Subject: floating instrument for water colour

Hello,

We survey lakes for water authorities. We want a floating water sampler that samples by light, not by bottle: an optical buoy with two radiometers. One measures the light from sun and sky, the other the light that comes up out of the water, at the same moment, from 400 to 750 nm. The second reading must contain no skylight reflected off the surface. From the pair we work out chlorophyll and turbidity.

We need 40 a year, at a build cost near €4,500 each, radiometers included. You make machined instruments in small batches. There is no money for moulds, and one technician does all the assembly.

One person launches it from a jetty or a small boat. It may weigh 6 kg at most, must lie within a 1.4 m circle when set up, and must pack to under 1 m long for the car. Setting up and levelling should work with wet hands and no tools. Whatever carries it on the water must stay 0.4 m away from the measured patch, or its shadow spoils the reading. We discard readings taken at more than 5° of tilt, so please log the tilt.

It drifts on a slack tether. Our four-core cable, 5 mm thick, brings 12 V and RS-485 from the bank; the buoy may draw 1.5 W. It works outdoors on lakes, from 0 to 50 °C, sealed to IP68. The tether's attachment must stand 100 N, for a snag or a lift. The instrument must stand 100 N pressed down on it, and anything that floats must stand a 70 N sideways knock against a boat.

Each radiometer goes to our laboratory once a year for calibration. It must come off closed, with its optics and electronics still sealed.

Kind regards

**Design reasoning**

**1. Keep the skylight out instead of subtracting it**

The hard requirement is a water reading without surface reflection. A third radiometer aimed at the sky could estimate the reflection, but it adds a spectrometer to the cost and still leaves an estimate. A sensor under water has a wet window that fouls. I keep the lower radiometer in air and let it look down through a black hood whose rim is under water. The other radiometer stands on the same axis and looks up.

The hood is acetal, 158 mm long, and widens from Ø28 to Ø42. The window sits 96 mm above the rim. An 8 mm aperture about 64 mm in front of the lens gives a field of about 7°. Its widest rays, from the lens's edge, need some 35 mm of the hood's 38 mm mouth.

**2. Three floats on folding arms**

A ring float that keeps 0.4 m clear is over 0.8 m across inside and doesn't fold for the car. Two floats leave one axis unstable, and a fourth adds an arm for little gain. Three floats on slender arms it is.

- The float centres lie 543 mm from the axis, so their near sides are 467 mm away and the whole buoy spans 1.24 m.
- Each arm slopes down 12° and folds 83° further. With the floats off, the folded buoy is about 0.82 m long.

**3. Floats that need no mould**

Adding up the pieces gives about 4.6 kg, against a first budget of 4.0 kg, so I size the floats on the heavier figure. Each float is Ø150 × 228 and displaces about 3.1 litres. Three carry 9.3 kg, so the buoy rides half submerged.

A moulded shell needs tooling that 120 floats a year don't pay for. Each float is therefore two halves of closed-cell foam, turned, hollowed, sprayed and glued. The hollow is a sealed ring of 1.37 litres. If it floods, 1.7 litres of foam remain, against the 1.5 kg that each float carries. The list adds to that load, so this has to be tried in the tank.

**4. Arms and hinges for a knock and a ducked float**

There are two load cases.

- *A float held right under water* lifts with 30 N. At 483 mm from the pivot that is 14.5 N·m. A bridge in the arm's fork takes it against the tail of the hinge lug, about 25 mm from the pivot, with some 570 N. The lock pin doesn't have to.
- *A 70 N side knock* bends the lug with 34 N·m, about 90 MPa across its pivot hole. The float hangs up to 0.34 m below the pivot, so it also twists the lug with 24 N·m; the two together have to be worked out. The Ø18 × 16 arm tube sees 70 × 394 / 215 = 128 MPa in bending. An aluminium tube would carry that too, but carbon fibre is lighter: 32 g against 56 g.

Carbon corrodes aluminium in water. The tube ends therefore get a glass ply, flanged acetal plugs and nylon bushes on the cross screws.

An unpinned arm should stay where it is left. Four disc springs press phenolic friction washers on the lug with about 750 N, which holds 2 × 750 × 0.3 × 7.5 mm = 3.4 N·m. Arm and float need about 2.4 N·m, an estimate still to be tested.

**5. Level and depth, set by hand**

No axis needs a motor. Stems and floats are set at each launch, the column only once, in the tank.

- **Stem:** slides ±30 mm in steps of 10. The cone point of a wing screw drops into a groove.
- **Float:** is its own nut on an M10 rod, with 22 mm of travel. One turn moves it 1.5 mm and changes the list by 0.1°. The handwheel jams it.
- **Column:** slides ±20 mm in the hub and is clamped by two M4 screws.

At the lowest trim, the side knock bends the rod with 70 × 149 / 53.3 = 196 MPa. The rod is cold-worked stainless with a yield of 450 MPa. With the stem lowest too, its groove at the bush sees 70 × 235 / 149 = 110 MPa, against 276 MPa for 6061-T6.

As first assembled, the left float sits 14 mm lower than the others. The floats' equators then average 271 mm below the hub and the hood's rim 287 mm, so the rim is only 16 mm deep. With the left stem two grooves up and the column 15 mm down, the rim is 38 mm deep and the window 58 mm above the water. That is the working setting.

**6. Four sealed rooms**

Each radiometer, the junction between them and the electronics canister is its own housing. A potted feed-through in each neck shuts its radiometer off, so the radiometer comes away closed. The controller board is 106 mm long. In the column it would add that length, so it hangs beside the hub in a Ø50 canister.

The housings' joints have static O-rings, with 20% squeeze at the spigots. Five test plugs allow a vacuum test of every room.

To serve the price, both radiometers share one design of housing, barrel, tray, board and spectrometer. Only their front ends and necks differ.

**7. Making it**

- *Turned 6061, anodised:* junction, necks, sensor housings, optical heads, canister tube and caps, stems, stem caps, handwheels. *Turned 6061, left bare:* barrels.
- *Milled 6061, anodised:* hub, lugs, root sockets, tip blocks, collars, canister bracket.
- *Turned or milled acetal:* liner, bushes, plugs, hood, aperture, window ring, tether clamp. *Turned PTFE:* diffuser. *Turned phenolic:* float sleeves. *Turned and milled foam:* float halves.
- *Etched and populated FR4:* controller, tilt and acquisition boards.
- *Laser-cut and bent:* stainless tow bracket, aluminium trays.
- *Bought:* arm tubes, spectrometers (340 to 850 nm), lens, window, connectors, feed-throughs, O-rings, test plugs, lock pins, disc springs, friction washers, shackles, fasteners.

**8. Wiring**

The tether enters the canister's bottom cap. An eight-core jumper runs from the top cap to the column at 6.5 V. The live side of each pair has the sockets, and the four-contact tether plug fits no other port. The tether is held in a clamp that hangs on two shackles from the hub, so the plug takes no pull. A tilt board sits in the junction.

**9. Assembly and service**

1. Bond the arms, with plugs, cross screws and stem bushes.
2. Build each radiometer: spectrometer and optics into the barrel, barrel onto the housing. Plug the leads and slide the housing over the board without turning it.
3. Join both radiometers to the junction; the leads are plugged outside its lower mouth.
4. Fit lugs, canister bracket and liner to the hub, lower the column in, then add the tow bracket, hood and collars.
5. Close the canister and clamp it. Vacuum-test each room as it is closed.
6. Hang the arms, fit the floats, mate the plugs, hang the tether clamp, and trim in a tank.

**10. Check against the brief**

- 400 to 750 nm: met, 340 to 850 nm by the module's rating.
- Same moment: both boards share one trigger; to be tested.
- No reflected skylight: met in the working setting on calm water; in waves, to be tested.
- 6 kg: met by estimate, about 4.6 kg; weigh the first one, and try its launch with one person.
- 1.4 m circle: met, 1.24 m. Under 1 m packed: met, about 0.82 m with the floats off.
- 0.4 m clear: met for the floats, at least 0.44 m from the hood's rim in every setting. The hood, the hub, the slender arms, the canister and the tether's loop are closer and can shade the water. Arms have to reach the column, so a question to you: can you accept these shadows, once a trial in sunshine has shown what they take off a reading?
- No tools: met for arms, stems and floats, which are all that a launch needs; wet hands are still to be tried. The column is clamped 15 mm down once, with a hex key; from there the stems alone set the rim between 38 − 30 = 8 and 38 + 10 = 48 mm deep. The folded arms then pass the hood's rim by less than 2 mm, which has to be checked on the first buoy.
- Tilt logged: not shown; accelerometer and memory are in, the logging still has to be written and tested.
- 12 V and RS-485: met, with the buoy's plug moulded on your 5 mm cable. 1.5 W: missed; the supply is laid out for up to 0.15 A, which is 1.8 W. The spectrometers therefore have to be off while the controller sends to the bank, which isn't in the model yet. That saves about 2 × 0.02 × 6.5 = 0.26 W and leaves 1.54 W there, still 0.04 W too much. While the spectrometers measure, the saving is missing, so the processors must run slower, above all then. How much slower has to be worked out from the current that each board draws. Both peaks then have to be measured against 1.5 / 12 = 0.125 A, and readings will arrive a little later.
- IP68, 0 to 50 °C: to be tested, once you name the depth and time.
- 100 N at the tether: met in the bracket, where a sideways pull gives 100 × 17.75 / 32.3 = 55 MPa across the screw holes, against a yield of about 205 MPa. The clamp's grip on the cable is to be tested.
- 100 N on the instrument: the clamp's grip is to be tested. If it slips, the guide screw stops the column at the end of its keyway. Afloat, the floats' reserve is only about 46 N, so 100 N pushes the buoy under. Must it stay up? Then the floats have to grow. Ashore, each arm takes (100 + 45) / 3 = 48 N, not 30 N, and has to be worked out for that.
- 70 N knock: met in stem and rod; open in the lug until its twist is worked out; root socket, arm tube, tip block, stem bush, foam and glued joints to be tested.
- Radiometers come off closed: met, but the junction has to be opened to unplug their leads.
- €4,500: not costed; release needs quotes, and the hours that 40 a year take one technician. Shared radiometer parts, foam floats and hand-set axes serve it.

The main weakness is towing. The floats right the buoy with about 6.5 N·m at 5°, less about 1 N·m for the weight above water. The tow eye is 0.3 m up, so a level pull of about 18 N heels it 5°, and by estimate about 28 N tips it over. It has to drift on a slack tether, yet a snag may pull with 100 N and capsize it. Can you live with that, or must the eye move down towards the water?

The model that follows doesn't have the switched spectrometers or the slower processors yet. They hold up the release, and so do your answers about shadows, the depth and time for IP68, load and snags.

design.py (build123d, millimetres) builds the pieces and their assembly, and ends with product, the parts list, where each made piece names the folder of its shop programs. Its other words: bodies: what moves as one, the first standing still; joins: how the copies of a body hold; joints: a tree, each at 0 in the pose drawn; stops: copies that meet at the end of a range; cables: drawn only; order: each copy with the way it comes from, and how far; show: about six seconds of the product at work; yearly: how many are made in a year; spec: the ratings, loads, sizes and flows of such a product; drives: what moves each axis; balances: it walks, flies, swims or balances. Part 1 of 3:

FILE: design.py
"""Floating optical buoy: two radiometers back to back in a hub, carried by three folding arms and their floats."""
import math

from build123d import *


# ---------------------------------------------------------------- fits and fastenings
PLAY = 0.1  # off the shaft of a running or sealing fit; anodising takes half of it
LEAD_IN = 0.5
PITCH = {2.5: 0.45, 3: 0.5, 4: 0.7, 5: 0.8, 6: 1, 8: 1.25, 10: 1.5}
CLEAR = {2.5: 2.9, 3: 3.4, 4: 4.5}
FINE = 1  # pitch of the threads that join turned pieces
RELIEF_W, RELIEF_UNDER = 2, 1.6  # groove behind a fine thread: width, and how much smaller across
FLATS, FLATS_L = 34, 8  # spanner flats on the sensors' screwed ends
POINT = math.tan(math.radians(31))  # height of a drill's point for each millimetre of radius

# ---------------------------------------------------------------- arms
ARM_ANGLES = (210, 330, 90)  # left, right, rear
ARM_DROP, FOLD = 12, 83  # slope when open; folded, the three tips close up under the hood
PIVOT_R, PIVOT_H, PIVOT_D, PIVOT_L, PIVOT_M, PIVOT_THREAD_L = 60, 22, 8, 25, 6, 11  # ISO 7379 shoulder screw
PIVOT_SPOT_D, PIVOT_SPOT, PIVOT_WASHER_T = 15.5, 0.5, 1.6  # the shoulder guides the disc springs and ends inside their washer, so the nut sets their force
DISCS, DISC_D, DISC_BORE, DISC_T, DISC_FREE, DISC_FITTED = 4, 15, 8.2, 0.8, 1.2, 0.9  # in series they give 900 N over 1.2 of travel
LOCK_X, LOCK_D, LOCK_GRIP, LOCK_PULL = 16, 5, 20, 26
LOCK_SPOT_D = 8.5  # a seat in each cheek, so that the pin goes in from either side
LOCK_HOLE, LOCK_RIM = 5.2, 4.5  # one hole for the open arm and one for the folded; their play lets the pin in with the arm on its stop
BAR = 22  # section of socket and tip block
EDGE, HOLE_EDGE = 1, 0.3
SOCKET_END, FORK_END, FORK_TOP, FORK_RAMP = 91, 38, 9, 3
SLOT_W, SLOT_END, BRIDGE_X, SLOT_R = 13.3, 34, 24, 3.5  # the bridge under the lug is the hard stop
SLOT_LEAD, SLOT_LEAD_L = 0.6, 1  # the fork's mouth rides up over the friction washers; 150 N of the springs then close the cheeks on them
BLADE_T, BLADE_TOP, BLADE_UNDER, BLADE_END, BLADE_WAIST = 12, 10, 7, 30, 11
BLADE_R, BLADE_ROOT_R, BLADE_SIDE_R = 3, 3.2, 1.5  # tail; inside corners of the outline; where the cheeks meet the foot
FOOT_W, FOOT_T, FOOT_TOP, FOOT_TOE, FOOT_SCREW_Y, FOOT_SCREW_Z = 30, 5, 17, 3, 11.5, 12
FRICTION_D, FRICTION_BORE, FRICTION_T, FRICTION_GLUE = 18, 12, 1, 0.05
FRICTION_SEAT_D, FRICTION_SEAT = 18.2, 0.55  # each washer is bonded into a recess of the blade
TUBE_D, TUBE_BORE, TUBE_L = 18, 16, 390
BOND_D, BOND_L, CROSS_X = 18.3, 40, 7  # socket for the tube and its glue line; cross screw from the mouth
PLUG_OD, PLUG_BORE, PLUG_BORE_L = 15.8, 11, 25  # solid where the cross screw passes
PLUG_FLANGE_D, PLUG_FLANGE_T = 18.2, 1  # keeps the tube's cut end off the aluminium
INSULATOR_D, INSULATOR_T, INSULATOR_NECK_D, INSULATOR_NECK_L = 7, 1, 4.4, 3.5  # parts a cross screw from carbon and aluminium
CORE_D, CORE_L = 14, 13  # lightening hole behind a tube's socket
TIP_BEND, TIP_ROOT, TIP_STEM, TIP_NOSE = 16, 50, 28, 26  # angle; mouth to bend, bend to stem, stem to end
TIP_SEAM_X, TIP_SEAM = 33, 0.5  # the line across a tip block, from its mouth
BUSH_D, BUSH_TIGHT, BUSH_FLANGE_D, BUSH_FLANGE_H, BUSH_HOLE = 17, 0.1, 19, 7, 5.5
WING_M, WING_L, WING_TIP_D, WING_SPAN, WING_H, WING_TURNS = 5, 25, 1.25, 25, 13, 26  # DIN 316 head, ISO 4027 cone point
WING_BORE, WING_BORE_L = 5.5, 7

# ---------------------------------------------------------------- floats
STEM_D, STEM_HALF, STEM_NECK_D, STEM_NECK_L, STEM_NECK_R = 14, 41, 11, 7, 1
KNOB_D, KNOB_EDGE, STEM_CAP_L, STEM_FOOT_L = 16, 1.5, 28, 19
NOTCHES, NOTCH_PITCH, NOTCH_ROOT_D, NOTCH_ROOT_W = 7, 10, 11.5, 0.9  # 90 degree grooves, which the wing screw's point draws to their middle
ROD_M, ROD_L, ROD_IN, ROD_TAP, STUD_M, STUD_L = 10, 130, 12, 14.5, 8, 12
WHEEL_D, WHEEL_RIM, WHEEL_T, WHEEL_HUB_D, WHEEL_H, WHEEL_RIM_Z = 76, 4.5, 5, 16, 11, 6
SPOKES, SPOKE_W, SPOKE_R, WHEEL_EDGE = 3, 6, 3.5, 1.5
FLOAT_D, FLOAT_SIDE_R, FLOAT_DOME_R = 150, 385, 56
FLOAT_H, FLOAT_HOLE = 228, 26  # right under water, the three would carry twice the buoy's mass
FLOAT_ROOM, FLOAT_ROOM_H = (42, 120), 69  # a sealed ring of air; were it to flood, the foam round it would still carry its third of the buoy
SPOOL_D, SPOOL_BORE, SPOOL_L, SPOOL_LAND, SPOOL_FLANGE_D, SPOOL_FLANGE_T = 15, 10.5, 70, 16, 34, 2  # the sleeve that is bonded into a float
SPOOL_THREAD_L, TRIM = 20, 22  # the float is spun up or down its rod, between the stem and a stop nut, and the handwheel locks it
FLOAT_DROP = (17, 3, 3)  # free rod between stem and handwheel: the left float is set lower, and the buoy is level with its stem two grooves up

# ---------------------------------------------------------------- hub
HUB_D, HUB_H, HUB_BORE, HUB_FLAT, LUG_FLAT, HUB_RIM_D, HUB_EDGE = 80, 50, 60, 38.5, 37, 73, 1.5
SPLIT_ANGLE, TOW_ANGLE, CAN_ANGLE = 150, 270, 30
EAR_END, EAR_HALF, EAR_H, EAR_R, EAR_ROOT_R, EAR_SCREW_X, EAR_SCREW_Z, SLIT = 53, 10, 44, 2, 6.5, 47.5, (12, 32), 2
EAR_WIRE_X, EAR_WIRE_Z = 49.5, (4.5, 39.5)  # holes for the wires' ends
LINER_FLANGE_D, LINER_FLANGE_H = 68, 11
GUIDE_Z, TOW_SCREW_Z, COLUMN_TRAVEL, KEYWAY_W, KEYWAY_FLOOR = 40, 12, 20, 4.2, 24.6
TOW_T, TOW_LEFT, TOW_RIGHT, TOW_HALF, TOW_Z, TOW_SHOULDER, TOW_CORNER = 2.5, 8, 13, 20, 26, 14, 3
TOW_EYE_Y, TOW_EYE_R, TOW_EYE_D, TOW_EYE_EDGE = 19, 9, 10, 0.75  # the long shackle's bow hangs in the eye, and turns to any pull
TOW_WIRE_Y, TOW_WIRE_Z = 12.5, 13  # holes for the wires' ends
LINKS = {"long": (4, 8, 35), "short": (5, 13, 34)}  # D shackles: wire and pin, inside width, pin to the inside of the bow
CHAIN_TILT, CHAIN_SWAY, GRIP_TURN = 30, 18, 16
GRIP_R, GRIP_T, GRIP_TAIL, GRIP_TAIL_HALF, GRIP_CORNER, GRIP_EYE = 20, 6, 27, 17, 3, 5.5
GRIP_BEND_R, GRIP_EXIT, GRIP_GROOVE_W, GRIP_GROOVE_DEPTH = 15, 5, 5.4, 2.1  # the tether's bight is squeezed by a sixth
GRIP_SCREWS = ((0, -9), (-13, -23), (13, -23))
CABLE_D, TETHER_D, WIRE_D = 6, 5, 1.5
LEAD_D = {"column": 4.3, "row": 3.1, "tether": 3.1, "sensor": 2.2, "spectrometer": 2.4}  # bundles of 8, 4 and 4 wires of 22 AWG, and of 5 and 6 of 28 AWG
WIRE_HOLE, WIRE_STOP_D, WIRE_STOP_L = 2.5, 4, 5

# ---------------------------------------------------------------- seals
CORD, GLAND_W, GLAND_DEPTH = 2, 2.65, 1.6
BIG_BORE, SMALL_BORE, SPIGOT_L, SPIGOT_GLANDS = 44, 32, 20, (10, 14.5)
PIN_ANGLES, PIN_Z, PIN_DEPTH, SINK_D, SINK_UNDER, SUNK_HEAD_D = (90, 210, 330), 5, 6.7, 7.3, 0.3, 6.72  # radial countersunk screws
MOUTH_STEP, MOUTH_L, RAMP_L = 1, 8, 1.5  # a seal bore is wider at its screw holes, so that the O-rings pass them uncut
FACE_CORD, FACE_GLAND = 1.5, 1.2
FEED_M, FEED_L, FEED_AF, FEED_H, FEED_GLAND_D = 10, 10, 16, 6, 14  # a potted feed-through shuts each radiometer off from the junction

# ---------------------------------------------------------------- column
JUNCTION_D, JUNCTION_L, JUNCTION_Z = 55, 114, 12
JUNCTION_WAIST, JUNCTION_WAIST_Z = 28, (75, 93.5)  # thick wall behind the connector
PORT_ANGLE, PORT_Z, PORT_SEAT_D, PORT_SEAT_R = 195, 85, 25, 25
TEST_PLUG_Z = 57  # a flush sealing screw closes the hole for the leak test
SENSOR_PLUG_ANGLE, SENSOR_PLUG_Z = 90, 88  # the same in the back of each radiometer
PORT_M, PORT_PITCH, PORT_DRILL = 11.11, 1.27, 9.9  # 7/16-20 UNF bulkhead connector
UPPER_FLANGE, LOWER_FLANGE, STALK_D, STALK_L = 8, 5, 35, 39
WAY_D, HOLLOW_D, HOLLOW_FLOOR, SKIRT_BORE, SKIRT_L = 13, 25, 4, 36, 11
BODY_D, BODY_L, REAR_D, REAR_L, FRONT_D, FRONT_L = 36, 93, 42, 20, 40, 41
NIPPLE_BORE, NIPPLE_WALL, NIPPLE_GLANDS, NIPPLE_SEAL_L, NIPPLE_M, NIPPLE_L = 25, 8, (2.5, 7), 12, 30, 22
BARREL_L = 32
BARREL_ROOM, NOSE_M, NOSE_L, NOSE_RECESS_D, NOSE_RECESS = 27, 24, 7, 20.8, 1.4
BYPASS_D, BYPASS_R, BYPASS_ROOM_D, BYPASS_ROOM = 1.5, 6.9, 17, 1  # the optics breathe past the spectrometer to the desiccant and the test plug
LENS_D, LENS_T, LENS_RIM, LENS_BACK = 10, 3.5, 1.5, 8  # the barrel seats both the lens and the spectrometer, and so sets the focus
CAP_H, CAP_GROOVE_Z, CAP_GROOVE_W, CAP_GROOVE_D, DIFFUSER_D, DIFFUSER_PROUD = 12, 6, 1.5, 35.2, 12, 3
RIM_D, MOAT_D, MOAT, DRAIN_W = 21, 18, 0.5, 2  # the shadow rim is level with the collector, whose side shows only in the moat
DIFFUSER_FLANGE_D, DIFFUSER_FLANGE_T, DIFFUSER_PILOT_D, DIFFUSER_PILOT_L, DIFFUSER_WALL = 22, 2, 15.6, 1, 2
DIFFUSER_FREE = 0.1  # the cap seats on metal, and the O-ring alone presses on the PTFE
HEAD_H = 11
HOOD_SEAT_D, HOOD_SEAT_L, SNOUT_D, HEAD_L, HEAD_GLAND_D, HEAD_WAY_D = 30, 11, 22, 77, 30, 10
RING_M, RING_H, RING_BORE, RING_PIN_D, RING_PIN_R, RING_PIN_DEPTH = 18, 4, 10, 1.5, 7, 2
WINDOW_D, WINDOW_T, WINDOW_GAP, WINDOW_GLAND_D = 16, 2, 0.2, 16
APERTURE_D, APERTURE_H, APERTURE_HOLE = 12, 3, 8
HOOD_COLLAR_L, HOOD_NECK_D = 16, 28
HOOD_L, HOOD_RIM_D, HOOD_WALL, HOOD_THROAT_L, VENT_D, VENT_Z = 158, 42, 2, 63, 2, 13.5
COLLAR_D, COLLAR_H, COLLAR_TURN, COLLAR_Z = 47, 24, 15, (54, 58)  # upper, lower
COLLAR_GAP, COLLAR_EAR, COLLAR_EAR_T, COLLAR_SCREW_X, COLLAR_SEAT, COLLAR_SPOT, COLLAR_R = 0.5, 28, 7, 24, 6, 6.4, 3.2
COLLAR_RIB_R = 2.5

# ---------------------------------------------------------------- canister
CAN_D, CAN_L, CAN_R, CAN_Z, CAN_FLANGE, CAN_PORT_L = 50, 156, 72.5, -46, 12, 11
CAN_RELIEF_D, CAN_RELIEF_Z, CAN_RAMP = 46, 22, 3  # the wall is thinner between the seal bores
CAP_PLUG_ANGLE, CAP_PLUG_R, CAP_PLUG_L, CAP_WAY_D = 60, 16.5, 8, 4  # a test plug behind each connector, and its way through the spigot
PRY_FLATS, PRY_H = 46, 2  # two slots under each cap's flange take a screwdriver
BAND_D, BAND_H, BAND_Z, BAND_FOOT_W, BAND_SCREW_Z, BAND_ROOT_R = 55, 30, 14, 20, (6, 24), 4.2
BAND_FLOOR, HEAD_BORE = 4, 7.6
BAND_EAR_ANGLE, BAND_EAR_END, BAND_EAR_HALF, BAND_EAR_X, BAND_EAR_R = -30, 36, 7, 32, 1
HEX_AF, HEX_H, BULKHEAD_THREAD_L, SOCKET_D, SOCKET_THREAD_L, SOCKET_L = 19, 7, 15, 15.9, 12, 22  # micro circular, 5/8-18 sleeve thread
CONTACT_D, CONTACT_L, MALE_L = 8, 9, 14  # the live side of each pair has the sockets, and the dead side the pins
PORT_RING, PORT_CORD, PORT_GLAND_D, PORT_GLAND_DEPTH = 12.42, 1.78, 17, 1.35
PLUG_D, PLUG_L, BOOT_D, BOOT_L, SLEEVE_D, SLEEVE_L = 15.5, 16, 10, 12, 22, 42

# ---------------------------------------------------------------- trays and boards
TRAY_T, TRAY_BACK, TRAY_LIP, TRAY_NOTCH, TRAY_SCREW_Y, TRAY_CORNER = 1.5, 8, 8, 8, 3, 2
SENSOR_TRAY = dict(width=24, height=64, screw_x=9.5)
CAN_TRAY = dict(width=38, height=114, screw_x=15.5)
STANDOFF_D, STANDOFF_L, PCB_T, PCB_HOLE, PCB_CORNER, PCB_Z, SMALL_TAP = 4.2, 5, 1.6, 2.7, 2, 5, 6
ACQ_SIZE, ACQ_HOLES = (26, 58), ((-6, 5), (6, 53))
ACQ_PLUGS = {"bus": (0, 14), "spectrometer": (-4, 53)}
MAIN_SIZE, MAIN_HOLES = (36, 106), ((-13, 5), (13, 5), (-13, 101), (13, 101))
MAIN_PLUGS = {"tether": (0, 12), "column": (0, 91)}
TILT_D, TILT_WAY, TILT_HOLE_R, TILT_ANGLES, PILLAR_L, PILLAR_AF = 42, 9, 16.5, (30, 150, 270), 10, 4.5
TILT_PLUGS = {"column": (0, 13.5), "upper": (-10.5, -8.5), "lower": (10.5, -8.5)}
PLUG_TOP = {"GH": 6, "XA": 11.4, "PUD": 12}  # where the wires leave a mated JST plug, over the board
SPECTRO, SMA_M, SMA_PITCH, SMA_L, SMA_BORE = (21, 13, 16), 6.35, 0.706, 6, 3.2  # SMA 905, 1/4-36; the slit lies at the foot of the nose
SACHET, SACHET_Z = (10, 3.5, 22), 17

# ---------------------------------------------------------------- sizes that follow
sin, cos, tan = (lambda a, f=f: f(math.radians(a)) for f in (math.sin, math.cos, math.tan))
TUBE_X = SOCKET_END - BOND_L
TIP_X = TUBE_X + TUBE_L - BOND_L + TIP_ROOT
LOCK_SPOT = (BAR - LOCK_GRIP) / 2
HEAD_POCKET_L = NOSE_L + 3
SOCKET_DEPTH = BOND_L + PLUG_FLANGE_T
STEM_FOOT_Z = -STEM_HALF - STEM_NECK_L - STEM_FOOT_L
LEAN = TIP_BEND - ARM_DROP
DOME_X = FLOAT_D / 2 - FLOAT_SIDE_R + math.sqrt((FLOAT_SIDE_R - FLOAT_DOME_R) ** 2 - (FLOAT_H / 2 - FLOAT_DOME_R) ** 2)
DOME_Z = STEM_FOOT_Z - max(FLOAT_DROP) - WHEEL_H - SPOOL_FLANGE_T - FLOAT_H + FLOAT_DOME_R  # the middle of the lowest float's rounding
HUB_Z = TIP_X * sin(ARM_DROP) + (DOME_X - TIP_STEM) * sin(LEAN) - DOME_Z * cos(LEAN) + FLOAT_DOME_R - PIVOT_H
NOSE_Z = BARREL_L + NOSE_L
POCKET_L = NOSE_L + DIFFUSER_FREE + DIFFUSER_FLANGE_T
RIM_Z = CAP_H + DIFFUSER_PROUD
DIFFUSER_H = RIM_Z - NOSE_L - DIFFUSER_FREE
WINDOW_Z = HEAD_L - RING_H - WINDOW_T
APERTURE_Z = WINDOW_Z - APERTURE_H
LENS_Z = BARREL_ROOM + LENS_BACK
WING_CONE = (WING_M - WING_TIP_D) / 2
STEM_DOWN, STEM_UP = STEM_HALF + STEM_NECK_L - BAR / 2 - BUSH_FLANGE_H, STEM_HALF + STEM_NECK_L - BAR / 2
BASE = (Align.CENTER, Align.CENTER, Align.MIN)
UP, DOWN = (0, 0, 1), (0, 0, -1)


# ================================================================ features
def polar(r, angle, z=0):
    return Vector(r * cos(angle), r * sin(angle), z)


def stack(*steps, mode=Mode.ADD):
    """Cylinders on the z axis: (diameter, from, to)."""
    for d, z0, z1 in steps:
        with Locations((0, 0, z0)):
            Cylinder(d / 2, z1 - z0, align=BASE, mode=mode)


def bore(*steps):
    stack(*steps, mode=Mode.SUBTRACT)


def groove(root_d, z, width):
    with Locations((0, 0, z)):
        ring = Cylinder(root_d, width, align=BASE, mode=Mode.PRIVATE) - Cylinder(root_d / 2, width, align=BASE, mode=Mode.PRIVATE)
    add(ring, mode=Mode.SUBTRACT)


def flats(across, z0, z1):
    """Two flats on a round piece, toward +x and -x."""
    with Locations(*[(side * across, 0, z0) for side in (-1, 1)]):
        Box(across, 2 * across, z1 - z0, align=BASE, mode=Mode.SUBTRACT)


def rims(piece, *circles):
    """The edges round the z axis at (diameter, height)."""
    return [e for e in piece.edges().filter_by(GeomType.CIRCLE) for d, z in circles
            if abs(e.radius - d / 2) < 1e-4 and (e.arc_center - Vector(0, 0, z)).length < 1e-4]


def drill(at, along, d, depth, point=False, sink=0):
    """A hole from its mouth, with a flat floor or the drill's point, and a 90 degree countersink."""
    with Locations(Plane(at, z_dir=along)):
        with Locations((0, 0, -1)):
            Cylinder(d / 2, depth + 1, align=BASE, mode=Mode.SUBTRACT)
        if point:
            with Locations((0, 0, depth)):
                Cone(d / 2, 0, d / 2 * POINT, align=BASE, mode=Mode.SUBTRACT)
        if sink:
            Cone(sink / 2, d / 2, (sink - d) / 2, align=BASE, mode=Mode.SUBTRACT)


def tap(at, along, m, depth):
    """A blind thread, with its core hole two pitches deeper."""
    drill(at, along, m - PITCH[m], depth + 2 * PITCH[m], point=True)
    drill(at, along, m, depth)


def tube_socket(mouth, along):
    drill(mouth, along, BOND_D, SOCKET_DEPTH, sink=BOND_D + 2 * LEAD_IN)
    drill(mouth, along, CORE_D, SOCKET_DEPTH + CORE_L)


def pin_holes(d, z):
    """Mouth and direction of the three radial screws in a cylinder."""
    return [(polar(d / 2, a, z), polar(-1, a)) for a in PIN_ANGLES]


def pin_seats(d, length, ends):
    return [hole for z in (PIN_Z, length - PIN_Z)[:ends] for hole in pin_holes(d, z)]


def spigot(piece, d, shoulder, way):
    """A plug for a seal bore: two O-ring glands, and three blind threads outside them."""
    stack(*[(size - PLAY, *sorted((shoulder, shoulder + way * length))) for size, length in ((d, SPIGOT_L), (d + MOUTH_STEP, MOUTH_L - LEAD_IN))])
    chamfer(rims(piece, (d - PLAY, shoulder + way * SPIGOT_L)), LEAD_IN)
    for z in SPIGOT_GLANDS:
        groove(d - 2 * GLAND_DEPTH, shoulder + way * (z + GLAND_W / 2) - GLAND_W / 2, GLAND_W)
    for hole in pin_holes(d + MOUTH_STEP - PLAY, shoulder + way * PIN_Z):
        tap(*hole, 3, PIN_DEPTH)


def seal_mouth(d, z, way, length=MOUTH_L):
    """The wider mouth of a seal bore, and the ramp that squeezes the O-rings."""
    with Locations(Plane((0, 0, z), z_dir=(0, 0, way))):
        bore(*[(d + MOUTH_STEP, 0, length)] * bool(length))
        with Locations((0, 0, length)):
            Cone((d + MOUTH_STEP) / 2, d / 2, RAMP_L, align=BASE, mode=Mode.SUBTRACT)


def tray_holes(tray, z):
    return [(side * tray["screw_x"], TRAY_SCREW_Y, z) for side in (-1, 1)]


def corners(sketch, *points):
    return [v for v in sketch.vertices() for p in points if math.dist((v.X, v.Y), tuple(p)[:2]) < 1e-3]


def turned(x, y, angle):
    return x * cos(angle) - y * sin(angle), x * sin(angle) + y * cos(angle)


# ================================================================ hub
def hub_flats():
    return [*[(a, LUG_FLAT) for a in ARM_ANGLES], (TOW_ANGLE, HUB_FLAT), (CAN_ANGLE, HUB_FLAT)]


def foot_screws():
    return [(y * FOOT_SCREW_Y, z * FOOT_SCREW_Z) for y in (-1, 1) for z in (-1, 1)]


def hub_threads():
    """Mouth and direction of the M4 threads through the hub's flats."""
    seats = [*[(a, LUG_FLAT, y, PIVOT_H + z) for a in ARM_ANGLES for y, z in foot_screws()],
             *[(CAN_ANGLE, HUB_FLAT, 0, BAND_Z + z) for z in BAND_SCREW_Z], *[(TOW_ANGLE, HUB_FLAT, 0, z) for z in (TOW_SCREW_Z, GUIDE_Z)]]
    return [(Vector(*turned(flat, y, a - SPLIT_ANGLE), z), polar(-1, a - SPLIT_ANGLE)) for a, flat, y, z in seats]


def hub_plan():
    """The hub's outline; its x axis runs through the slit."""
    root = math.sqrt((HUB_D / 2) ** 2 - EAR_HALF ** 2)
    with BuildSketch() as plan:
        Circle(HUB_D / 2)
        Rectangle(EAR_END, 2 * EAR_HALF, align=(Align.MIN, Align.CENTER))
        fillet(corners(plan, (root, EAR_HALF), (root, -EAR_HALF)), EAR_ROOT_R)
        fillet(corners(plan, (EAR_END, EAR_HALF), (EAR_END, -EAR_HALF)), EAR_R)
        for a, flat in hub_flats():
            with Locations(Rot(0, 0, a - SPLIT_ANGLE) * Pos(flat, 0)):
                Rectangle(HUB_D / 2 - flat + 1, HUB_D / 2, align=(Align.MIN, Align.CENTER), mode=Mode.SUBTRACT)
    return plan.sketch


def make_hub():
    with BuildPart() as hub:
        extrude(hub_plan(), EAR_H, dir=UP)
        stack((HUB_RIM_D, EAR_H, HUB_H))
        chamfer(rims(hub, (HUB_RIM_D, HUB_H)), HUB_EDGE)
        bore((HUB_BORE, 0, HUB_H))
        chamfer(rims(hub, (HUB_BORE, HUB_H)), LEAD_IN)
        Box(EAR_END + 1, SLIT, HUB_H, align=(Align.MIN, Align.CENTER, Align.MIN), mode=Mode.SUBTRACT)
        for z in EAR_SCREW_Z:
            drill((EAR_SCREW_X, EAR_HALF, z), (0, -1, 0), CLEAR[4], EAR_HALF)
            drill((EAR_SCREW_X, 0, z), (0, -1, 0), 4, EAR_HALF + 1)
        for z in EAR_WIRE_Z:
            drill((EAR_WIRE_X, EAR_HALF, z), (0, -1, 0), WIRE_HOLE, 2 * EAR_HALF + 1)
        for hole in hub_threads():
            drill(*hole, 4, (HUB_D - HUB_BORE) / 2 + 1)
    return hub.part


def make_hub_liner():
    top = HUB_H + LINER_FLANGE_H
    with BuildPart() as liner:
        stack((HUB_BORE, 0, HUB_H), (LINER_FLANGE_D, HUB_H, top))
        bore((JUNCTION_D, 0, top))
        chamfer(rims(liner, (LINER_FLANGE_D, top)), HUB_EDGE)
        chamfer(rims(liner, (HUB_BORE, 0), (JUNCTION_D, top)), LEAD_IN)
        Box(LINER_FLANGE_D, SLIT, top, align=(Align.MIN, Align.CENTER, Align.MIN), mode=Mode.SUBTRACT)
        drill(polar(HUB_BORE / 2, TOW_ANGLE - SPLIT_ANGLE, GUIDE_Z), polar(-1, TOW_ANGLE - SPLIT_ANGLE), CLEAR[4], 5)
    return liner.part


LUG_BACK = LUG_FLAT - PIVOT_R
LUG_FACE = LUG_BACK + FOOT_T
LUG_HOLES = [((0, 0), PIVOT_D), *[(turned(LOCK_X, 0, -ARM_DROP - fold), LOCK_HOLE) for fold in (0, FOLD)]]


def lug_foot():
    """The hinge lug's foot from the side, about the pivot. Its toe is the stop of the folded arm."""
    lean, toe = ARM_DROP + FOLD - 90, FOOT_TOE - PIVOT_H
    stop = lambda z: (-BAR / 2 / cos(lean) + z * tan(lean), z)
    with BuildSketch() as foot:
        Polygon((LUG_BACK, -PIVOT_H), stop(-PIVOT_H), stop(toe), (LUG_FACE, toe), (LUG_FACE, FOOT_TOP), (LUG_BACK, FOOT_TOP), align=None)
        fillet(corners(foot, (LUG_FACE, toe)), BLADE_ROOT_R)
    return foot.sketch


def lug_side():
    """Foot and blade: a tail for the open arm's stop, and a quadrant that holds both holes of the lock pin."""
    on_arm, rim = lambda x, z: turned(x, z, -ARM_DROP), LOCK_X + LOCK_RIM
    root, waist = (LUG_FACE, (BLADE_TOP - LUG_FACE * sin(ARM_DROP)) / cos(ARM_DROP)), (LUG_FACE, -BLADE_WAIST)
    tail, crook = [on_arm(BLADE_END, z) for z in (BLADE_TOP, -BLADE_UNDER)], on_arm(math.sqrt(rim ** 2 - BLADE_UNDER ** 2), -BLADE_UNDER)
    (x, z), bottom = LUG_HOLES[-1][0], turned(rim, 0, -ARM_DROP - FOLD)
    lobe, throat = (x - LOCK_RIM, z), (x - LOCK_RIM, -BLADE_WAIST)
    with BuildSketch() as side:
        with BuildLine():
            Polyline(lobe, throat, waist, root, *tail, crook)
            RadiusArc(crook, bottom, rim)
            RadiusArc(bottom, lobe, LOCK_RIM)
        make_face()
        add(lug_foot())
        fillet(corners(side, *tail), BLADE_R)
        fillet(corners(side, root, waist, throat, crook), BLADE_ROOT_R)
    return side.sketch


def make_hinge_lug():
    with BuildPart() as lug:
        extrude(Plane.XZ * lug_side(), FOOT_W / 2, both=True)
        with BuildSketch() as plan:
            with Locations((LUG_BACK, 0)):
                Rectangle(FOOT_T, FOOT_W, align=(Align.MIN, Align.CENTER))
                Rectangle(PIVOT_R, BLADE_T, align=(Align.MIN, Align.CENTER))
            fillet(corners(plan, (LUG_FACE, BLADE_T / 2), (LUG_FACE, -BLADE_T / 2)), BLADE_SIDE_R)
        extrude(amount=HUB_H, both=True, mode=Mode.INTERSECT)
        extrude(Plane.XZ * lug_foot(), FOOT_W / 2, both=True)
        for (x, z), d in LUG_HOLES:
            for side in (-1, 1):
                drill((x, side * (BLADE_T / 2 - FRICTION_SEAT * (d == PIVOT_D)), z), (0, -side, 0), d, BLADE_T, sink=d + 2 * HOLE_EDGE)
        for side in (-1, 1):
            drill((0, side * BLADE_T / 2, 0), (0, -side, 0), FRICTION_SEAT_D, FRICTION_SEAT)
        for y, z in foot_screws():
            drill((LUG_BACK, y, z), (1, 0, 0), CLEAR[4], FOOT_T)
    return lug.part


def tow_back():
    with BuildSketch() as back:
        with Locations((-TOW_LEFT, 0)):
            Rectangle(TOW_LEFT + TOW_RIGHT - 2 * TOW_T, 2 * TOW_HALF, align=(Align.MIN, Align.CENTER))
        fillet(back.vertices().group_by(Axis.X)[0], TOW_CORNER)
        with Locations(*[(0, z - TOW_Z) for z in (TOW_SCREW_Z, GUIDE_Z)]):
            Circle(CLEAR[4] / 2, mode=Mode.SUBTRACT)
    return back.sketch


def tow_ear():
    """The tow bracket's ear, from the end of the bend outward: x along the hub's axis, y away from the hub."""
    tab = TOW_EYE_Y - 1
    with BuildSketch() as ear:
        with BuildLine():
            Polyline((TOW_EYE_R, TOW_EYE_Y), (TOW_EYE_R, tab), (TOW_HALF, TOW_SHOULDER), (TOW_HALF, 2 * TOW_T),
                     (-TOW_HALF, 2 * TOW_T), (-TOW_HALF, TOW_SHOULDER), (-TOW_EYE_R, tab), (-TOW_EYE_R, TOW_EYE_Y))
            ThreePointArc((-TOW_EYE_R, TOW_EYE_Y), (0, TOW_EYE_Y + TOW_EYE_R), (TOW_EYE_R, TOW_EYE_Y))
        make_face()
        fillet(corners(ear, (TOW_HALF, TOW_SHOULDER), (-TOW_HALF, TOW_SHOULDER)), TOW_CORNER)
        fillet(corners(ear, (TOW_EYE_R, tab), (-TOW_EYE_R, tab)), EDGE)
        with Locations((0, TOW_EYE_Y)):
            Circle(TOW_EYE_D / 2, mode=Mode.SUBTRACT)
        with Locations((TOW_WIRE_Z, TOW_WIRE_Y), (-TOW_WIRE_Z, TOW_WIRE_Y)):
            Circle(WIRE_HOLE / 2, mode=Mode.SUBTRACT)
    return ear.sketch


def tow_eye():
    """Both mouths of the eye."""
    return [((TOW_RIGHT, 0, TOW_EYE_Y), (-1, 0, 0)), ((TOW_RIGHT - TOW_T, 0, TOW_EYE_Y), (1, 0, 0))]


def make_tow_bracket():
    """Its back lies on z = 0; y runs along the hub's axis."""
    with BuildPart() as bracket:
        extrude(tow_back(), TOW_T, dir=UP)
        revolve(bracket.faces().sort_by(Axis.X)[-1], Axis((TOW_RIGHT - 2 * TOW_T, 0, 2 * TOW_T), (0, -1, 0)), 90)
        extrude(Plane.YZ.offset(TOW_RIGHT - TOW_T) * tow_ear(), TOW_T, dir=(1, 0, 0))
        for mouth in tow_eye():
            drill(*mouth, TOW_EYE_D, TOW_T, sink=TOW_EYE_D + 2 * TOW_EYE_EDGE)
    return bracket.part


def tether_bight():
    """The middle of the tether's groove: in at the tail, round the eye and out again."""
    lead = math.hypot(GRIP_EXIT, GRIP_TAIL)
    angle = math.degrees(math.acos(GRIP_BEND_R / lead) - math.atan2(GRIP_TAIL, GRIP_EXIT))
    touch = turned(GRIP_BEND_R, 0, angle)
    out = (Vector(GRIP_EXIT, -GRIP_TAIL) - Vector(touch)).normalized()
    end = Vector(GRIP_EXIT, -GRIP_TAIL) + out * 3
    with BuildLine() as path:
        Line(end, touch)
        ThreePointArc(touch, (0, GRIP_BEND_R), (-touch[0], touch[1]))
        Line((-touch[0], touch[1]), (-end.X, end.Y))
    return path.wire()


def grip_plan():
    """Round about the eye, with straight flanks to the tail."""
    angle = math.degrees(math.acos(GRIP_R / math.hypot(GRIP_TAIL_HALF, GRIP_TAIL)) - math.atan2(GRIP_TAIL, GRIP_TAIL_HALF))
    x, y = turned(GRIP_R, 0, angle)
    with BuildSketch() as plan:
        with BuildLine():
            ThreePointArc((x, y), (0, GRIP_R), (-x, y))
            Polyline((-x, y), (-GRIP_TAIL_HALF, -GRIP_TAIL), (GRIP_TAIL_HALF, -GRIP_TAIL), (x, y))
        make_face()
        fillet(plan.vertices().group_by(Axis.Y)[0], GRIP_CORNER)
    return plan.sketch


def make_tether_clamp():
    """One of two equal halves; they meet on z = 0."""
    with BuildPart() as half:
        extrude(grip_plan(), GRIP_T, dir=UP)
        chamfer(half.edges().group_by(Axis.Z)[-1], EDGE)
        with BuildSketch():
            SlotArc(tether_bight(), GRIP_GROOVE_W)
        extrude(amount=GRIP_GROOVE_DEPTH, dir=UP, mode=Mode.SUBTRACT)
        bore((GRIP_EYE, 0, GRIP_T))
        for x, y in GRIP_SCREWS:
            drill((x, y, 0), UP, CLEAR[3], GRIP_T)
    return half.part


# ================================================================ arm
def socket_side():
    with BuildSketch() as side:
        Polygon((-FORK_TOP, -BAR / 2), (SOCKET_END, -BAR / 2), (SOCKET_END, BAR / 2), (FORK_END, BAR / 2),
                (FORK_END - FORK_RAMP, FORK_TOP), (-FORK_TOP, FORK_TOP), align=None)
        fillet(corners(side, (-FORK_TOP, FORK_TOP), (-FORK_TOP, -BAR / 2)), FORK_TOP)
        fillet(corners(side, (FORK_END - FORK_RAMP, FORK_TOP)), BLADE_ROOT_R)
    return side.sketch


def fork_slot(end):
    with BuildSketch() as slot:
        with Locations((end, 0)):
            RectangleRounded(end + BAR, SLOT_W, SLOT_R, align=(Align.MAX, Align.CENTER))
    return slot.sketch


def fork_mouth():
    """The corners of the lead-in at the tips of the cheeks, counter-clockwise."""
    cheek = [(SLOT_LEAD_L - FORK_TOP, SLOT_W / 2), (-FORK_TOP - SLOT_LEAD_L, SLOT_W / 2 + 2 * SLOT_LEAD)]
    return [*cheek, *[(x, -y) for x, y in reversed(cheek)]]


def make_root_socket():
    with BuildPart() as socket:
        extrude(Plane.XZ * socket_side(), BAR / 2, both=True)
        chamfer(socket.edges().group_by(Axis.Y)[0] + socket.edges().group_by(Axis.Y)[-1], EDGE)
        extrude(Pos(0, 0, -BLADE_UNDER) * fork_slot(SLOT_END), BAR, mode=Mode.SUBTRACT)
        extrude(fork_slot(BRIDGE_X), BAR, both=True, mode=Mode.SUBTRACT)
        with BuildSketch():
            Polygon(*fork_mouth(), align=None)
        extrude(amount=BAR, both=True, mode=Mode.SUBTRACT)
        tube_socket((SOCKET_END, 0, 0), (-1, 0, 0))
        for side in (-1, 1):
            drill((0, side * BAR / 2, 0), (0, -side, 0), PIVOT_SPOT_D, PIVOT_SPOT)
            drill((0, side * (BAR / 2 - PIVOT_SPOT), 0), (0, -side, 0), PIVOT_D, BAR / 2, sink=PIVOT_D + 2 * HOLE_EDGE)
            drill((LOCK_X, side * BAR / 2, 0), (0, -side, 0), LOCK_SPOT_D, LOCK_SPOT)
            drill((LOCK_X, side * LOCK_GRIP / 2, 0), (0, -side, 0), LOCK_D, BAR / 2, sink=LOCK_D + 2 * HOLE_EDGE)
        drill((SOCKET_END - CROSS_X, BAR / 2, 0), (0, -1, 0), CLEAR[4], BAR)
    return socket.part


def make_tube_plug():
    with BuildPart() as plug:
        stack((PLUG_FLANGE_D, -PLUG_FLANGE_T, 0), (PLUG_OD, 0, BOND_L))
        drill((0, 0, -PLUG_FLANGE_T), UP, PLUG_BORE, PLUG_FLANGE_T + PLUG_BORE_L, point=True)
        chamfer(rims(plug, (PLUG_OD, BOND_L)), LEAD_IN)
        chamfer(rims(plug, (PLUG_FLANGE_D, -PLUG_FLANGE_T)), HOLE_EDGE)
        drill((0, TUBE_BORE / 2, BOND_L - CROSS_X), (0, -1, 0), CLEAR[4], TUBE_BORE)
    return plug.part


TIP_KNEE = BAR / 2 * tan(TIP_BEND / 2)


def tip_side():
    """The tip block from the side, about the stem's axis."""
    root = lambda h: (-TIP_STEM + turned(-TIP_ROOT, h, -TIP_BEND)[0], turned(-TIP_ROOT, h, -TIP_BEND)[1])
    with BuildSketch() as side:
        Polygon(root(-BAR / 2), (-TIP_STEM - TIP_KNEE, -BAR / 2), (TIP_NOSE, -BAR / 2), (TIP_NOSE, BAR / 2), (-TIP_STEM + TIP_KNEE, BAR / 2), root(BAR / 2), align=None)
        fillet(corners(side, (-TIP_STEM - TIP_KNEE, -BAR / 2), (-TIP_STEM + TIP_KNEE, BAR / 2)), BAR / 2)
    return side.sketch


TIP_TUBE = Pos(-TIP_STEM, 0, 0) * Rot(0, TIP_BEND, 0) * Pos(-TIP_ROOT, 0, 0)  # the mouth of the tube's socket; x runs into it
TIP_SEAM_ROOT = (TIP_TUBE * Pos(TIP_SEAM_X, 0, BAR / 2 - TIP_SEAM)).position


def make_tip_block():
    mouth = Plane(TIP_TUBE)
    with BuildPart() as block:
        extrude(Plane.XZ * tip_side(), BAR / 2, both=True)
        chamfer(block.edges().group_by(Axis.Y)[0] + block.edges().group_by(Axis.Y)[-1], EDGE)
        with Locations(Pos(TIP_SEAM_ROOT) * Rot(0, -45, 0)):
            Box(4 * TIP_SEAM, BAR, 4 * TIP_SEAM, align=(Align.MIN, Align.CENTER, Align.MIN), mode=Mode.SUBTRACT)
        tube_socket(mouth.origin, mouth.x_dir)
        drill(mouth.from_local_coords((CROSS_X, BAR / 2, 0)), (0, -1, 0), CLEAR[4], BAR)
        drill((0, 0, BAR / 2), DOWN, BUSH_D, BAR, sink=BUSH_D + 2 * LEAD_IN)
        drill((TIP_NOSE, 0, 0), (-1, 0, 0), WING_M, TIP_NOSE)
        drill((TIP_NOSE, 0, 0), (-1, 0, 0), WING_BORE, WING_BORE_L, point=True)
    return block.part


def make_stem_bush():
    top = BAR / 2 + BUSH_FLANGE_H
    with BuildPart() as bush:
        stack((BUSH_D + BUSH_TIGHT, -BAR / 2, BAR / 2), (BUSH_FLANGE_D, BAR / 2, top))
        bore((STEM_D, -BAR / 2, top))
        chamfer(rims(bush, (BUSH_FLANGE_D, top)), EDGE)
        chamfer(rims(bush, (BUSH_D + BUSH_TIGHT, -BAR / 2), (STEM_D, -BAR / 2)), 0.3)
        drill((BUSH_D / 2, 0, 0), (-1, 0, 0), BUSH_HOLE, BUSH_D / 2)
    return bush.part


# ================================================================ float
STEM_SHAFT = STEM_D - 0.3  # runs freely when the acetal bush has been pressed in and is wet
NOTCH_Z = [(k - NOTCHES // 2) * NOTCH_PITCH for k in range(NOTCHES)]


def make_stem():
    shoulder = -STEM_HALF - STEM_NECK_L
    with BuildPart() as stem:
        stack((KNOB_D, STEM_FOOT_Z, shoulder), (STEM_NECK_D, shoulder, -STEM_HALF), (STEM_SHAFT, -STEM_HALF, STEM_HALF))
        chamfer(rims(stem, (KNOB_D, STEM_FOOT_Z)), LEAD_IN)
        fillet(rims(stem, (KNOB_D, shoulder), (STEM_SHAFT, STEM_HALF)), (KNOB_D - STEM_SHAFT) / 2)
        fillet(rims(stem, (STEM_NECK_D, shoulder), (STEM_NECK_D, -STEM_HALF)), STEM_NECK_R)
        with BuildSketch(Plane.XZ):
            root, flank = NOTCH_ROOT_D / 2, (STEM_D - NOTCH_ROOT_D) / 2
            with Locations(*[(0, z) for z in NOTCH_Z]):
                Polygon((root, NOTCH_ROOT_W / 2), (root, -NOTCH_ROOT_W / 2), (root + flank, -NOTCH_ROOT_W / 2 - flank), (root + flank, NOTCH_ROOT_W / 2 + flank), align=None)
        revolve(axis=Axis.Z, mode=Mode.SUBTRACT)
        tap((0, 0, STEM_HALF), DOWN, STUD_M, STUD_L + 2)
        tap((0, 0, STEM_FOOT_Z), UP, ROD_M, ROD_TAP)
    return stem.part


def make_stem_cap():
    with BuildPart() as cap:
        stack((STUD_M, -STUD_L, 0), (STEM_NECK_D, 0, STEM_NECK_L), (KNOB_D, STEM_NECK_L, STEM_NECK_L + STEM_CAP_L))
        fillet(rims(cap, (KNOB_D, STEM_NECK_L + STEM_CAP_L)), KNOB_D / 2 - 1)
        fillet(rims(cap, (KNOB_D, STEM_NECK_L)), KNOB_EDGE)
        chamfer(rims(cap, (STUD_M, -STUD_L)), LEAD_IN)
        groove(STUD_M - RELIEF_W, -RELIEF_W, RELIEF_W)
    return cap.part


def wheel_windows():
    with BuildSketch() as windows:
        Circle(WHEEL_D / 2 - WHEEL_RIM)
        Circle(WHEEL_HUB_D / 2 + EDGE, mode=Mode.SUBTRACT)
        with PolarLocations(0, SPOKES):
            Rectangle(WHEEL_D, SPOKE_W, align=(Align.MIN, Align.CENTER), mode=Mode.SUBTRACT)
        fillet(windows.vertices(), SPOKE_R)
    return windows.sketch


def make_handwheel():
    with BuildPart() as wheel:
        stack((WHEEL_HUB_D, 0, WHEEL_H), (WHEEL_D, WHEEL_RIM_Z, WHEEL_RIM_Z + WHEEL_T))
        fillet(rims(wheel, (WHEEL_D, WHEEL_RIM_Z), (WHEEL_D, WHEEL_RIM_Z + WHEEL_T)), WHEEL_EDGE)
        chamfer(rims(wheel, (WHEEL_HUB_D, 0)), LEAD_IN)
        bore((ROD_M, 0, WHEEL_H))
        extrude(wheel_windows(), WHEEL_H, dir=UP, mode=Mode.SUBTRACT)
    return wheel.part


def make_float_half():
    """Two are bonded together on z = 0, the equator."""
    half = FLOAT_H / 2
    rim = FLOAT_D / 2 - FLOAT_SIDE_R + math.sqrt(FLOAT_SIDE_R ** 2 - half ** 2)
    with BuildPart() as body:
        with BuildSketch(Plane.XZ) as section:
            with BuildLine():
                Polyline((rim, half), (0, half), (0, 0), (FLOAT_D / 2, 0))
                TangentArc((FLOAT_D / 2, 0), (rim, half), tangent=(0, 1))
            make_face()
            fillet(corners(section, (rim, half)), FLOAT_DOME_R)
        revolve(axis=Axis.Z)
        bore((FLOAT_ROOM[1], 0, FLOAT_ROOM_H))
        stack((FLOAT_ROOM[0], 0, FLOAT_ROOM_H))
        bore((FLOAT_HOLE, 0, half))
    return body.part


def make_float_sleeve():
    """The float's nut, against which the handwheel is jammed; buoyancy presses the float against its flange. The rod ends deep in the float's hole, clear of the ground."""
    land = FLOAT_HOLE - 0.2
    with BuildPart() as sleeve:
        stack((SPOOL_FLANGE_D, -SPOOL_FLANGE_T, 0), (land, -SPOOL_L, 0))
        groove(SPOOL_D, SPOOL_LAND - SPOOL_L, SPOOL_L - 2 * SPOOL_LAND - SPOOL_FLANGE_T)
        bore((SPOOL_BORE, -SPOOL_L, -SPOOL_THREAD_L), (ROD_M, -SPOOL_THREAD_L, 0))
        chamfer(rims(sleeve, (land, -SPOOL_L), (SPOOL_FLANGE_D, 0)), LEAD_IN)
    return sleeve.part


# ================================================================ column
JUNCTION_OD = JUNCTION_D - PLAY
KEYWAY_Z = GUIDE_Z - JUNCTION_Z
KEYWAY_L = 2 * COLUMN_TRAVEL + 4  # the guide screw's tip meets each end
TEST_PLUG_HOLE = (polar(JUNCTION_OD / 2, TOW_ANGLE, TEST_PLUG_Z), polar(-1, TOW_ANGLE))


def make_junction_housing():
    with BuildPart() as housing:
        stack((JUNCTION_OD, 0, JUNCTION_L))
        bore((BIG_BORE, 0, JUNCTION_WAIST_Z[0]), (JUNCTION_WAIST, *JUNCTION_WAIST_Z), (BIG_BORE, JUNCTION_WAIST_Z[1], JUNCTION_L))
        seal_mouth(BIG_BORE, 0, 1)
        seal_mouth(BIG_BORE, JUNCTION_L, -1)
        chamfer(rims(housing, *[(d, z) for d in (JUNCTION_OD, BIG_BORE + MOUTH_STEP) for z in (0, JUNCTION_L)]), LEAD_IN)
        for hole in pin_seats(JUNCTION_OD, JUNCTION_L, 2):
            drill(*hole, CLEAR[3], 7, sink=SINK_D)
        drill(*TEST_PLUG_HOLE, 3, 7, sink=SINK_D)
        with BuildSketch(Plane(polar(KEYWAY_FLOOR, TOW_ANGLE, KEYWAY_Z), x_dir=UP, z_dir=polar(1, TOW_ANGLE))):
            SlotOverall(KEYWAY_L, KEYWAY_W)
        extrude(amount=5, mode=Mode.SUBTRACT)
        drill(polar(PORT_SEAT_R + 1, PORT_ANGLE, PORT_Z), polar(1, PORT_ANGLE), PORT_SEAT_D, 5)
        drill(polar(PORT_SEAT_R, PORT_ANGLE, PORT_Z), polar(-1, PORT_ANGLE), PORT_M, BULKHEAD_THREAD_L)
    return housing.part


def neck(piece, flange, stalk):
    """Closes the junction housing below z = 0, and carries a sensor housing and its tray above."""
    shoulder = flange + stalk
    floor = shoulder - HOLLOW_FLOOR
    stack((JUNCTION_OD, 0, flange), *[(STALK_D, flange, shoulder)] * bool(stalk))
    chamfer(rims(piece, (JUNCTION_OD, flange)), EDGE)
    chamfer(rims(piece, (JUNCTION_OD, 0)), LEAD_IN)
    spigot(piece, BIG_BORE, 0, -1)
    spigot(piece, SMALL_BORE, shoulder, 1)
    bore((HOLLOW_D, -SPIGOT_L, floor), (FEED_M, floor, floor + FEED_L), (WAY_D, floor + FEED_L, shoulder + SPIGOT_L))
    for at in tray_holes(SENSOR_TRAY, shoulder + SPIGOT_L):
        tap(at, DOWN, 2.5, SMALL_TAP)


def make_upper_neck():
    with BuildPart() as piece:
        neck(piece, UPPER_FLANGE, STALK_L)
        bore((SKIRT_BORE, -SPIGOT_L, SKIRT_L - SPIGOT_L))
    return piece.part


def make_lower_neck():
    with BuildPart() as piece:
        neck(piece, LOWER_FLANGE, 0)
        for a in TILT_ANGLES:
            tap(polar(TILT_HOLE_R, a, -SPIGOT_L), UP, 2.5, SMALL_TAP)
    return piece.part


SENSOR_PLUG_HOLE = (polar(FRONT_D / 2, SENSOR_PLUG_ANGLE, SENSOR_PLUG_Z), polar(-1, SENSOR_PLUG_ANGLE))

def make_sensor_housing():
    seal_end, end = BODY_L + NIPPLE_SEAL_L - 0.5, BODY_L + NIPPLE_L
    with BuildPart() as housing:
        stack((REAR_D, 0, REAR_L), (BODY_D, REAR_L, BODY_L - FRONT_L), (FRONT_D, BODY_L - FRONT_L, BODY_L),
              (SMALL_BORE - PLAY, BODY_L, seal_end), (NIPPLE_M, seal_end, end))
        bore((SMALL_BORE, 0, BODY_L - NIPPLE_WALL), (NIPPLE_BORE, 0, end))
        seal_mouth(SMALL_BORE, 0, 1)
        chamfer(rims(housing, (REAR_D, 0), (FRONT_D, BODY_L)), EDGE)
        chamfer(rims(housing, (SMALL_BORE + MOUTH_STEP, 0), (SMALL_BORE - PLAY, seal_end), (NIPPLE_M, end)), LEAD_IN)
        for z in NIPPLE_GLANDS:
            groove(SMALL_BORE - 2 * GLAND_DEPTH, BODY_L + z, GLAND_W)
        groove(NIPPLE_M - RELIEF_UNDER, seal_end, RELIEF_W)
        for hole in pin_seats(REAR_D, BODY_L, 1):
            drill(*hole, CLEAR[3], 7, sink=SINK_D)
        drill(*SENSOR_PLUG_HOLE, 3, (FRONT_D - NIPPLE_BORE) / 2 + 1, sink=SINK_D)
    return housing.part


BYPASS_HOLES = [((0, side * BYPASS_R, NOSE_Z - NOSE_RECESS), DOWN) for side in (-1, 1)]
SMA_Z = BARREL_ROOM + BYPASS_ROOM


def make_head_barrel():
    """The spectrometer screws into its floor by its nose, and bridges the recess that the by-pass holes open into; in the lower sensor the lens sits over it."""
    with BuildPart() as barrel:
        stack((BODY_D, 0, BARREL_L), (NOSE_M, BARREL_L, NOSE_Z))
        bore((SMALL_BORE, 0, NIPPLE_SEAL_L), (NIPPLE_M, 0, NIPPLE_L + 2), (NIPPLE_M - FINE, 0, BARREL_ROOM), (BYPASS_ROOM_D, 0, SMA_Z),
             (SMA_M, 0, LENS_Z), (LENS_D + 0.1, LENS_Z, NOSE_Z), (NOSE_RECESS_D, NOSE_Z - NOSE_RECESS, NOSE_Z))
        seal_mouth(SMALL_BORE, 0, 1, length=0)
        chamfer(rims(barrel, (NOSE_M, NOSE_Z), (BODY_D, BARREL_L)), LEAD_IN)
        chamfer(rims(barrel, (SMA_M, SMA_Z), (LENS_D + 0.1, NOSE_Z - NOSE_RECESS)), HOLE_EDGE)
        for hole in BYPASS_HOLES:
            drill(*hole, BYPASS_D, NOSE_Z - NOSE_RECESS - SMA_Z)
        groove(NOSE_M - RELIEF_UNDER, BARREL_L, RELIEF_W)
        flats(FLATS, BARREL_L - FLATS_L, BARREL_L)
    return barrel.part


def make_diffuser_cap():
    with BuildPart() as cap:
        stack((BODY_D, 0, CAP_H), (RIM_D, CAP_H, RIM_Z))
        bore((NOSE_M, 0, NOSE_L + 0.5), (NOSE_M - FINE, 0, POCKET_L), (DIFFUSER_D, 0, RIM_Z), (MOAT_D, RIM_Z - MOAT, RIM_Z))
        chamfer(rims(cap, (BODY_D, CAP_H)), EDGE)
        chamfer(rims(cap, (BODY_D, 0), (DIFFUSER_D, POCKET_L), (RIM_D, RIM_Z)), LEAD_IN)
        groove(CAP_GROOVE_D, CAP_GROOVE_Z, CAP_GROOVE_W)
        flats(FLATS, CAP_H - FLATS_L, CAP_H)
        with Locations((0, 0, RIM_Z - MOAT)):  # rain runs out of the moat on both sides
            Box(BODY_D, DRAIN_W, MOAT, align=BASE, mode=Mode.SUBTRACT)
    return cap.part


def make_diffuser():
    """The cosine collector; its flange lies on z = 0."""
    with BuildPart() as diffuser:
        stack((DIFFUSER_PILOT_D, -DIFFUSER_PILOT_L, 0), (DIFFUSER_FLANGE_D, 0, DIFFUSER_FLANGE_T), (DIFFUSER_D - PLAY, 0, DIFFUSER_H))
        bore((DIFFUSER_D - 2 * DIFFUSER_WALL, -DIFFUSER_PILOT_L, DIFFUSER_H - DIFFUSER_WALL))
        chamfer(rims(diffuser, (DIFFUSER_D - PLAY, DIFFUSER_H)), 0.2)
    return diffuser.part


def make_radiance_head():
    """The hood slips onto its spigot, so taking the hood off puts no torque on a seal."""
    seat_end = HEAD_H + HOOD_SEAT_L
    with BuildPart() as head:
        stack((BODY_D, 0, HEAD_H), (HOOD_SEAT_D - PLAY, HEAD_H, seat_end), (SNOUT_D, seat_end, HEAD_L))
        bore((HEAD_GLAND_D, 0, GLAND_DEPTH), (NOSE_M, 0, NOSE_L + 1.5), (NOSE_M - FINE, 0, HEAD_POCKET_L), (HEAD_WAY_D, 0, HEAD_L), (APERTURE_D, APERTURE_Z, HEAD_L),
             (WINDOW_GLAND_D, WINDOW_Z - FACE_GLAND, HEAD_L), (RING_M - FINE, WINDOW_Z - WINDOW_GAP, HEAD_L), (RING_M, HEAD_L - RING_H - 0.5, HEAD_L))
        chamfer(rims(head, (BODY_D, HEAD_H)), EDGE)
        chamfer(rims(head, (BODY_D, 0), (HOOD_SEAT_D - PLAY, seat_end), (SNOUT_D, HEAD_L)), LEAD_IN)
        flats(FLATS, 0, FLATS_L)
        for hole in pin_holes(HOOD_SEAT_D - PLAY, HEAD_H + PIN_Z):
            tap(*hole, 3, PIN_DEPTH)
    return head.part


def make_aperture():
    with BuildPart() as aperture:
        stack((APERTURE_D - 0.1, 0, APERTURE_H))
        bore((APERTURE_HOLE, 0, APERTURE_H))
        chamfer(rims(aperture, (APERTURE_D - 0.1, 0)), LEAD_IN)
    return aperture.part


def ring_pins():
    return [(side * RING_PIN_R, 0, RING_H) for side in (-1, 1)]


def make_window_ring():
    with BuildPart() as ring:
        stack((RING_M, 0, RING_H))
        bore((RING_BORE, 0, RING_H))
        chamfer(rims(ring, (RING_M, 0)), LEAD_IN)
        for at in ring_pins():
            drill(at, DOWN, RING_PIN_D, RING_PIN_DEPTH, point=True)
    return ring.part


def make_hood():
    """Shuts out skylight; the vent opens into the narrow gap round the head's snout, which baffles it."""
    throat = HOOD_NECK_D - 2 * HOOD_WALL
    with BuildPart() as hood:
        stack((BODY_D, 0, HOOD_COLLAR_L))
        with Locations((0, 0, HOOD_COLLAR_L)):
            Cone(HOOD_NECK_D / 2, HOOD_RIM_D / 2, HOOD_L - HOOD_COLLAR_L, align=BASE)
        with Locations((0, 0, HOOD_THROAT_L)):
            Cone(throat / 2, HOOD_RIM_D / 2 - HOOD_WALL, HOOD_L - HOOD_THROAT_L, align=BASE, mode=Mode.SUBTRACT)
        bore((HOOD_SEAT_D, 0, HOOD_SEAT_L + 0.5), (throat, 0, HOOD_THROAT_L))
        chamfer(rims(hood, (BODY_D, 0)), EDGE)
        chamfer(rims(hood, (HOOD_SEAT_D, 0)), LEAD_IN)
        for hole in pin_seats(BODY_D, HOOD_L, 1):
            drill(*hole, CLEAR[3], 5, sink=SINK_D)
        drill((0, BODY_D / 2, VENT_Z), (0, -1, 0), VENT_D, BODY_D / 4)
    return hood.part


def collar_plan():
    inner = math.sqrt((COLLAR_D / 2) ** 2 - COLLAR_EAR_T ** 2)
    with BuildSketch() as plan:
        Circle(COLLAR_D / 2)
        Rectangle(2 * COLLAR_EAR, 2 * COLLAR_EAR_T)
        with Locations((0, COLLAR_D / 2)):
            Circle(COLLAR_RIB_R)
        fillet([v for v in plan.vertices() if v.Y > COLLAR_EAR_T + 1] + corners(plan, (inner, COLLAR_EAR_T), (-inner, COLLAR_EAR_T)), COLLAR_R)
        Circle(FRONT_D / 2, mode=Mode.SUBTRACT)
        split(bisect_by=Plane.XZ.offset(-COLLAR_GAP), keep=Keep.BOTTOM)
    return plan.sketch


def make_collar_half():
    """Two make the collar that takes a sensor's safety wire: one ear is drilled, the other tapped."""
    with BuildPart() as half:
        extrude(collar_plan(), COLLAR_H, dir=UP)
        chamfer(half.edges().group_by(Axis.Z)[0] + half.edges().group_by(Axis.Z)[-1], LEAD_IN)
        drill((0, COLLAR_D / 2, 0), UP, WIRE_HOLE, COLLAR_H)
        drill((COLLAR_SCREW_X, 0, COLLAR_H / 2), (0, 1, 0), CLEAR[3], COLLAR_EAR_T)
        drill((COLLAR_SCREW_X, COLLAR_SEAT + 1, COLLAR_H / 2), (0, 1, 0), COLLAR_SPOT, COLLAR_D / 4)
        drill((-COLLAR_SCREW_X, 0, COLLAR_H / 2), (0, 1, 0), 3, COLLAR_D / 4)
    return half.part


# ================================================================ canister
def can_relief():
    """Radius and height of the relief's four corners."""
    return [(BIG_BORE / 2, CAN_RELIEF_Z), (CAN_RELIEF_D / 2, CAN_RELIEF_Z + CAN_RAMP), (CAN_RELIEF_D / 2, CAN_L - CAN_RELIEF_Z - CAN_RAMP), (BIG_BORE / 2, CAN_L - CAN_RELIEF_Z)]


def make_canister_tube():
    with BuildPart() as tube:
        stack((CAN_D, 0, CAN_L))
        bore((BIG_BORE, 0, CAN_L))
        seal_mouth(BIG_BORE, 0, 1)
        seal_mouth(BIG_BORE, CAN_L, -1)
        with BuildSketch(Plane.XZ):
            Polygon(*can_relief(), align=None)
        revolve(axis=Axis.Z, mode=Mode.SUBTRACT)
        chamfer(rims(tube, *[(d, z) for d in (CAN_D, BIG_BORE + MOUTH_STEP) for z in (0, CAN_L)]), LEAD_IN)
        for hole in pin_seats(CAN_D, CAN_L, 2):
            drill(*hole, CLEAR[3], 5, sink=SINK_D)
    return tube.part


CAP_PLUG_HOLE = (polar(CAP_PLUG_R, CAP_PLUG_ANGLE, CAN_FLANGE), DOWN)
CAP_WAY = (polar(CAP_PLUG_R, CAP_PLUG_ANGLE, -SPIGOT_L), UP)
CAP_WAY_L = SPIGOT_L + CAN_FLANGE - CAP_PLUG_L
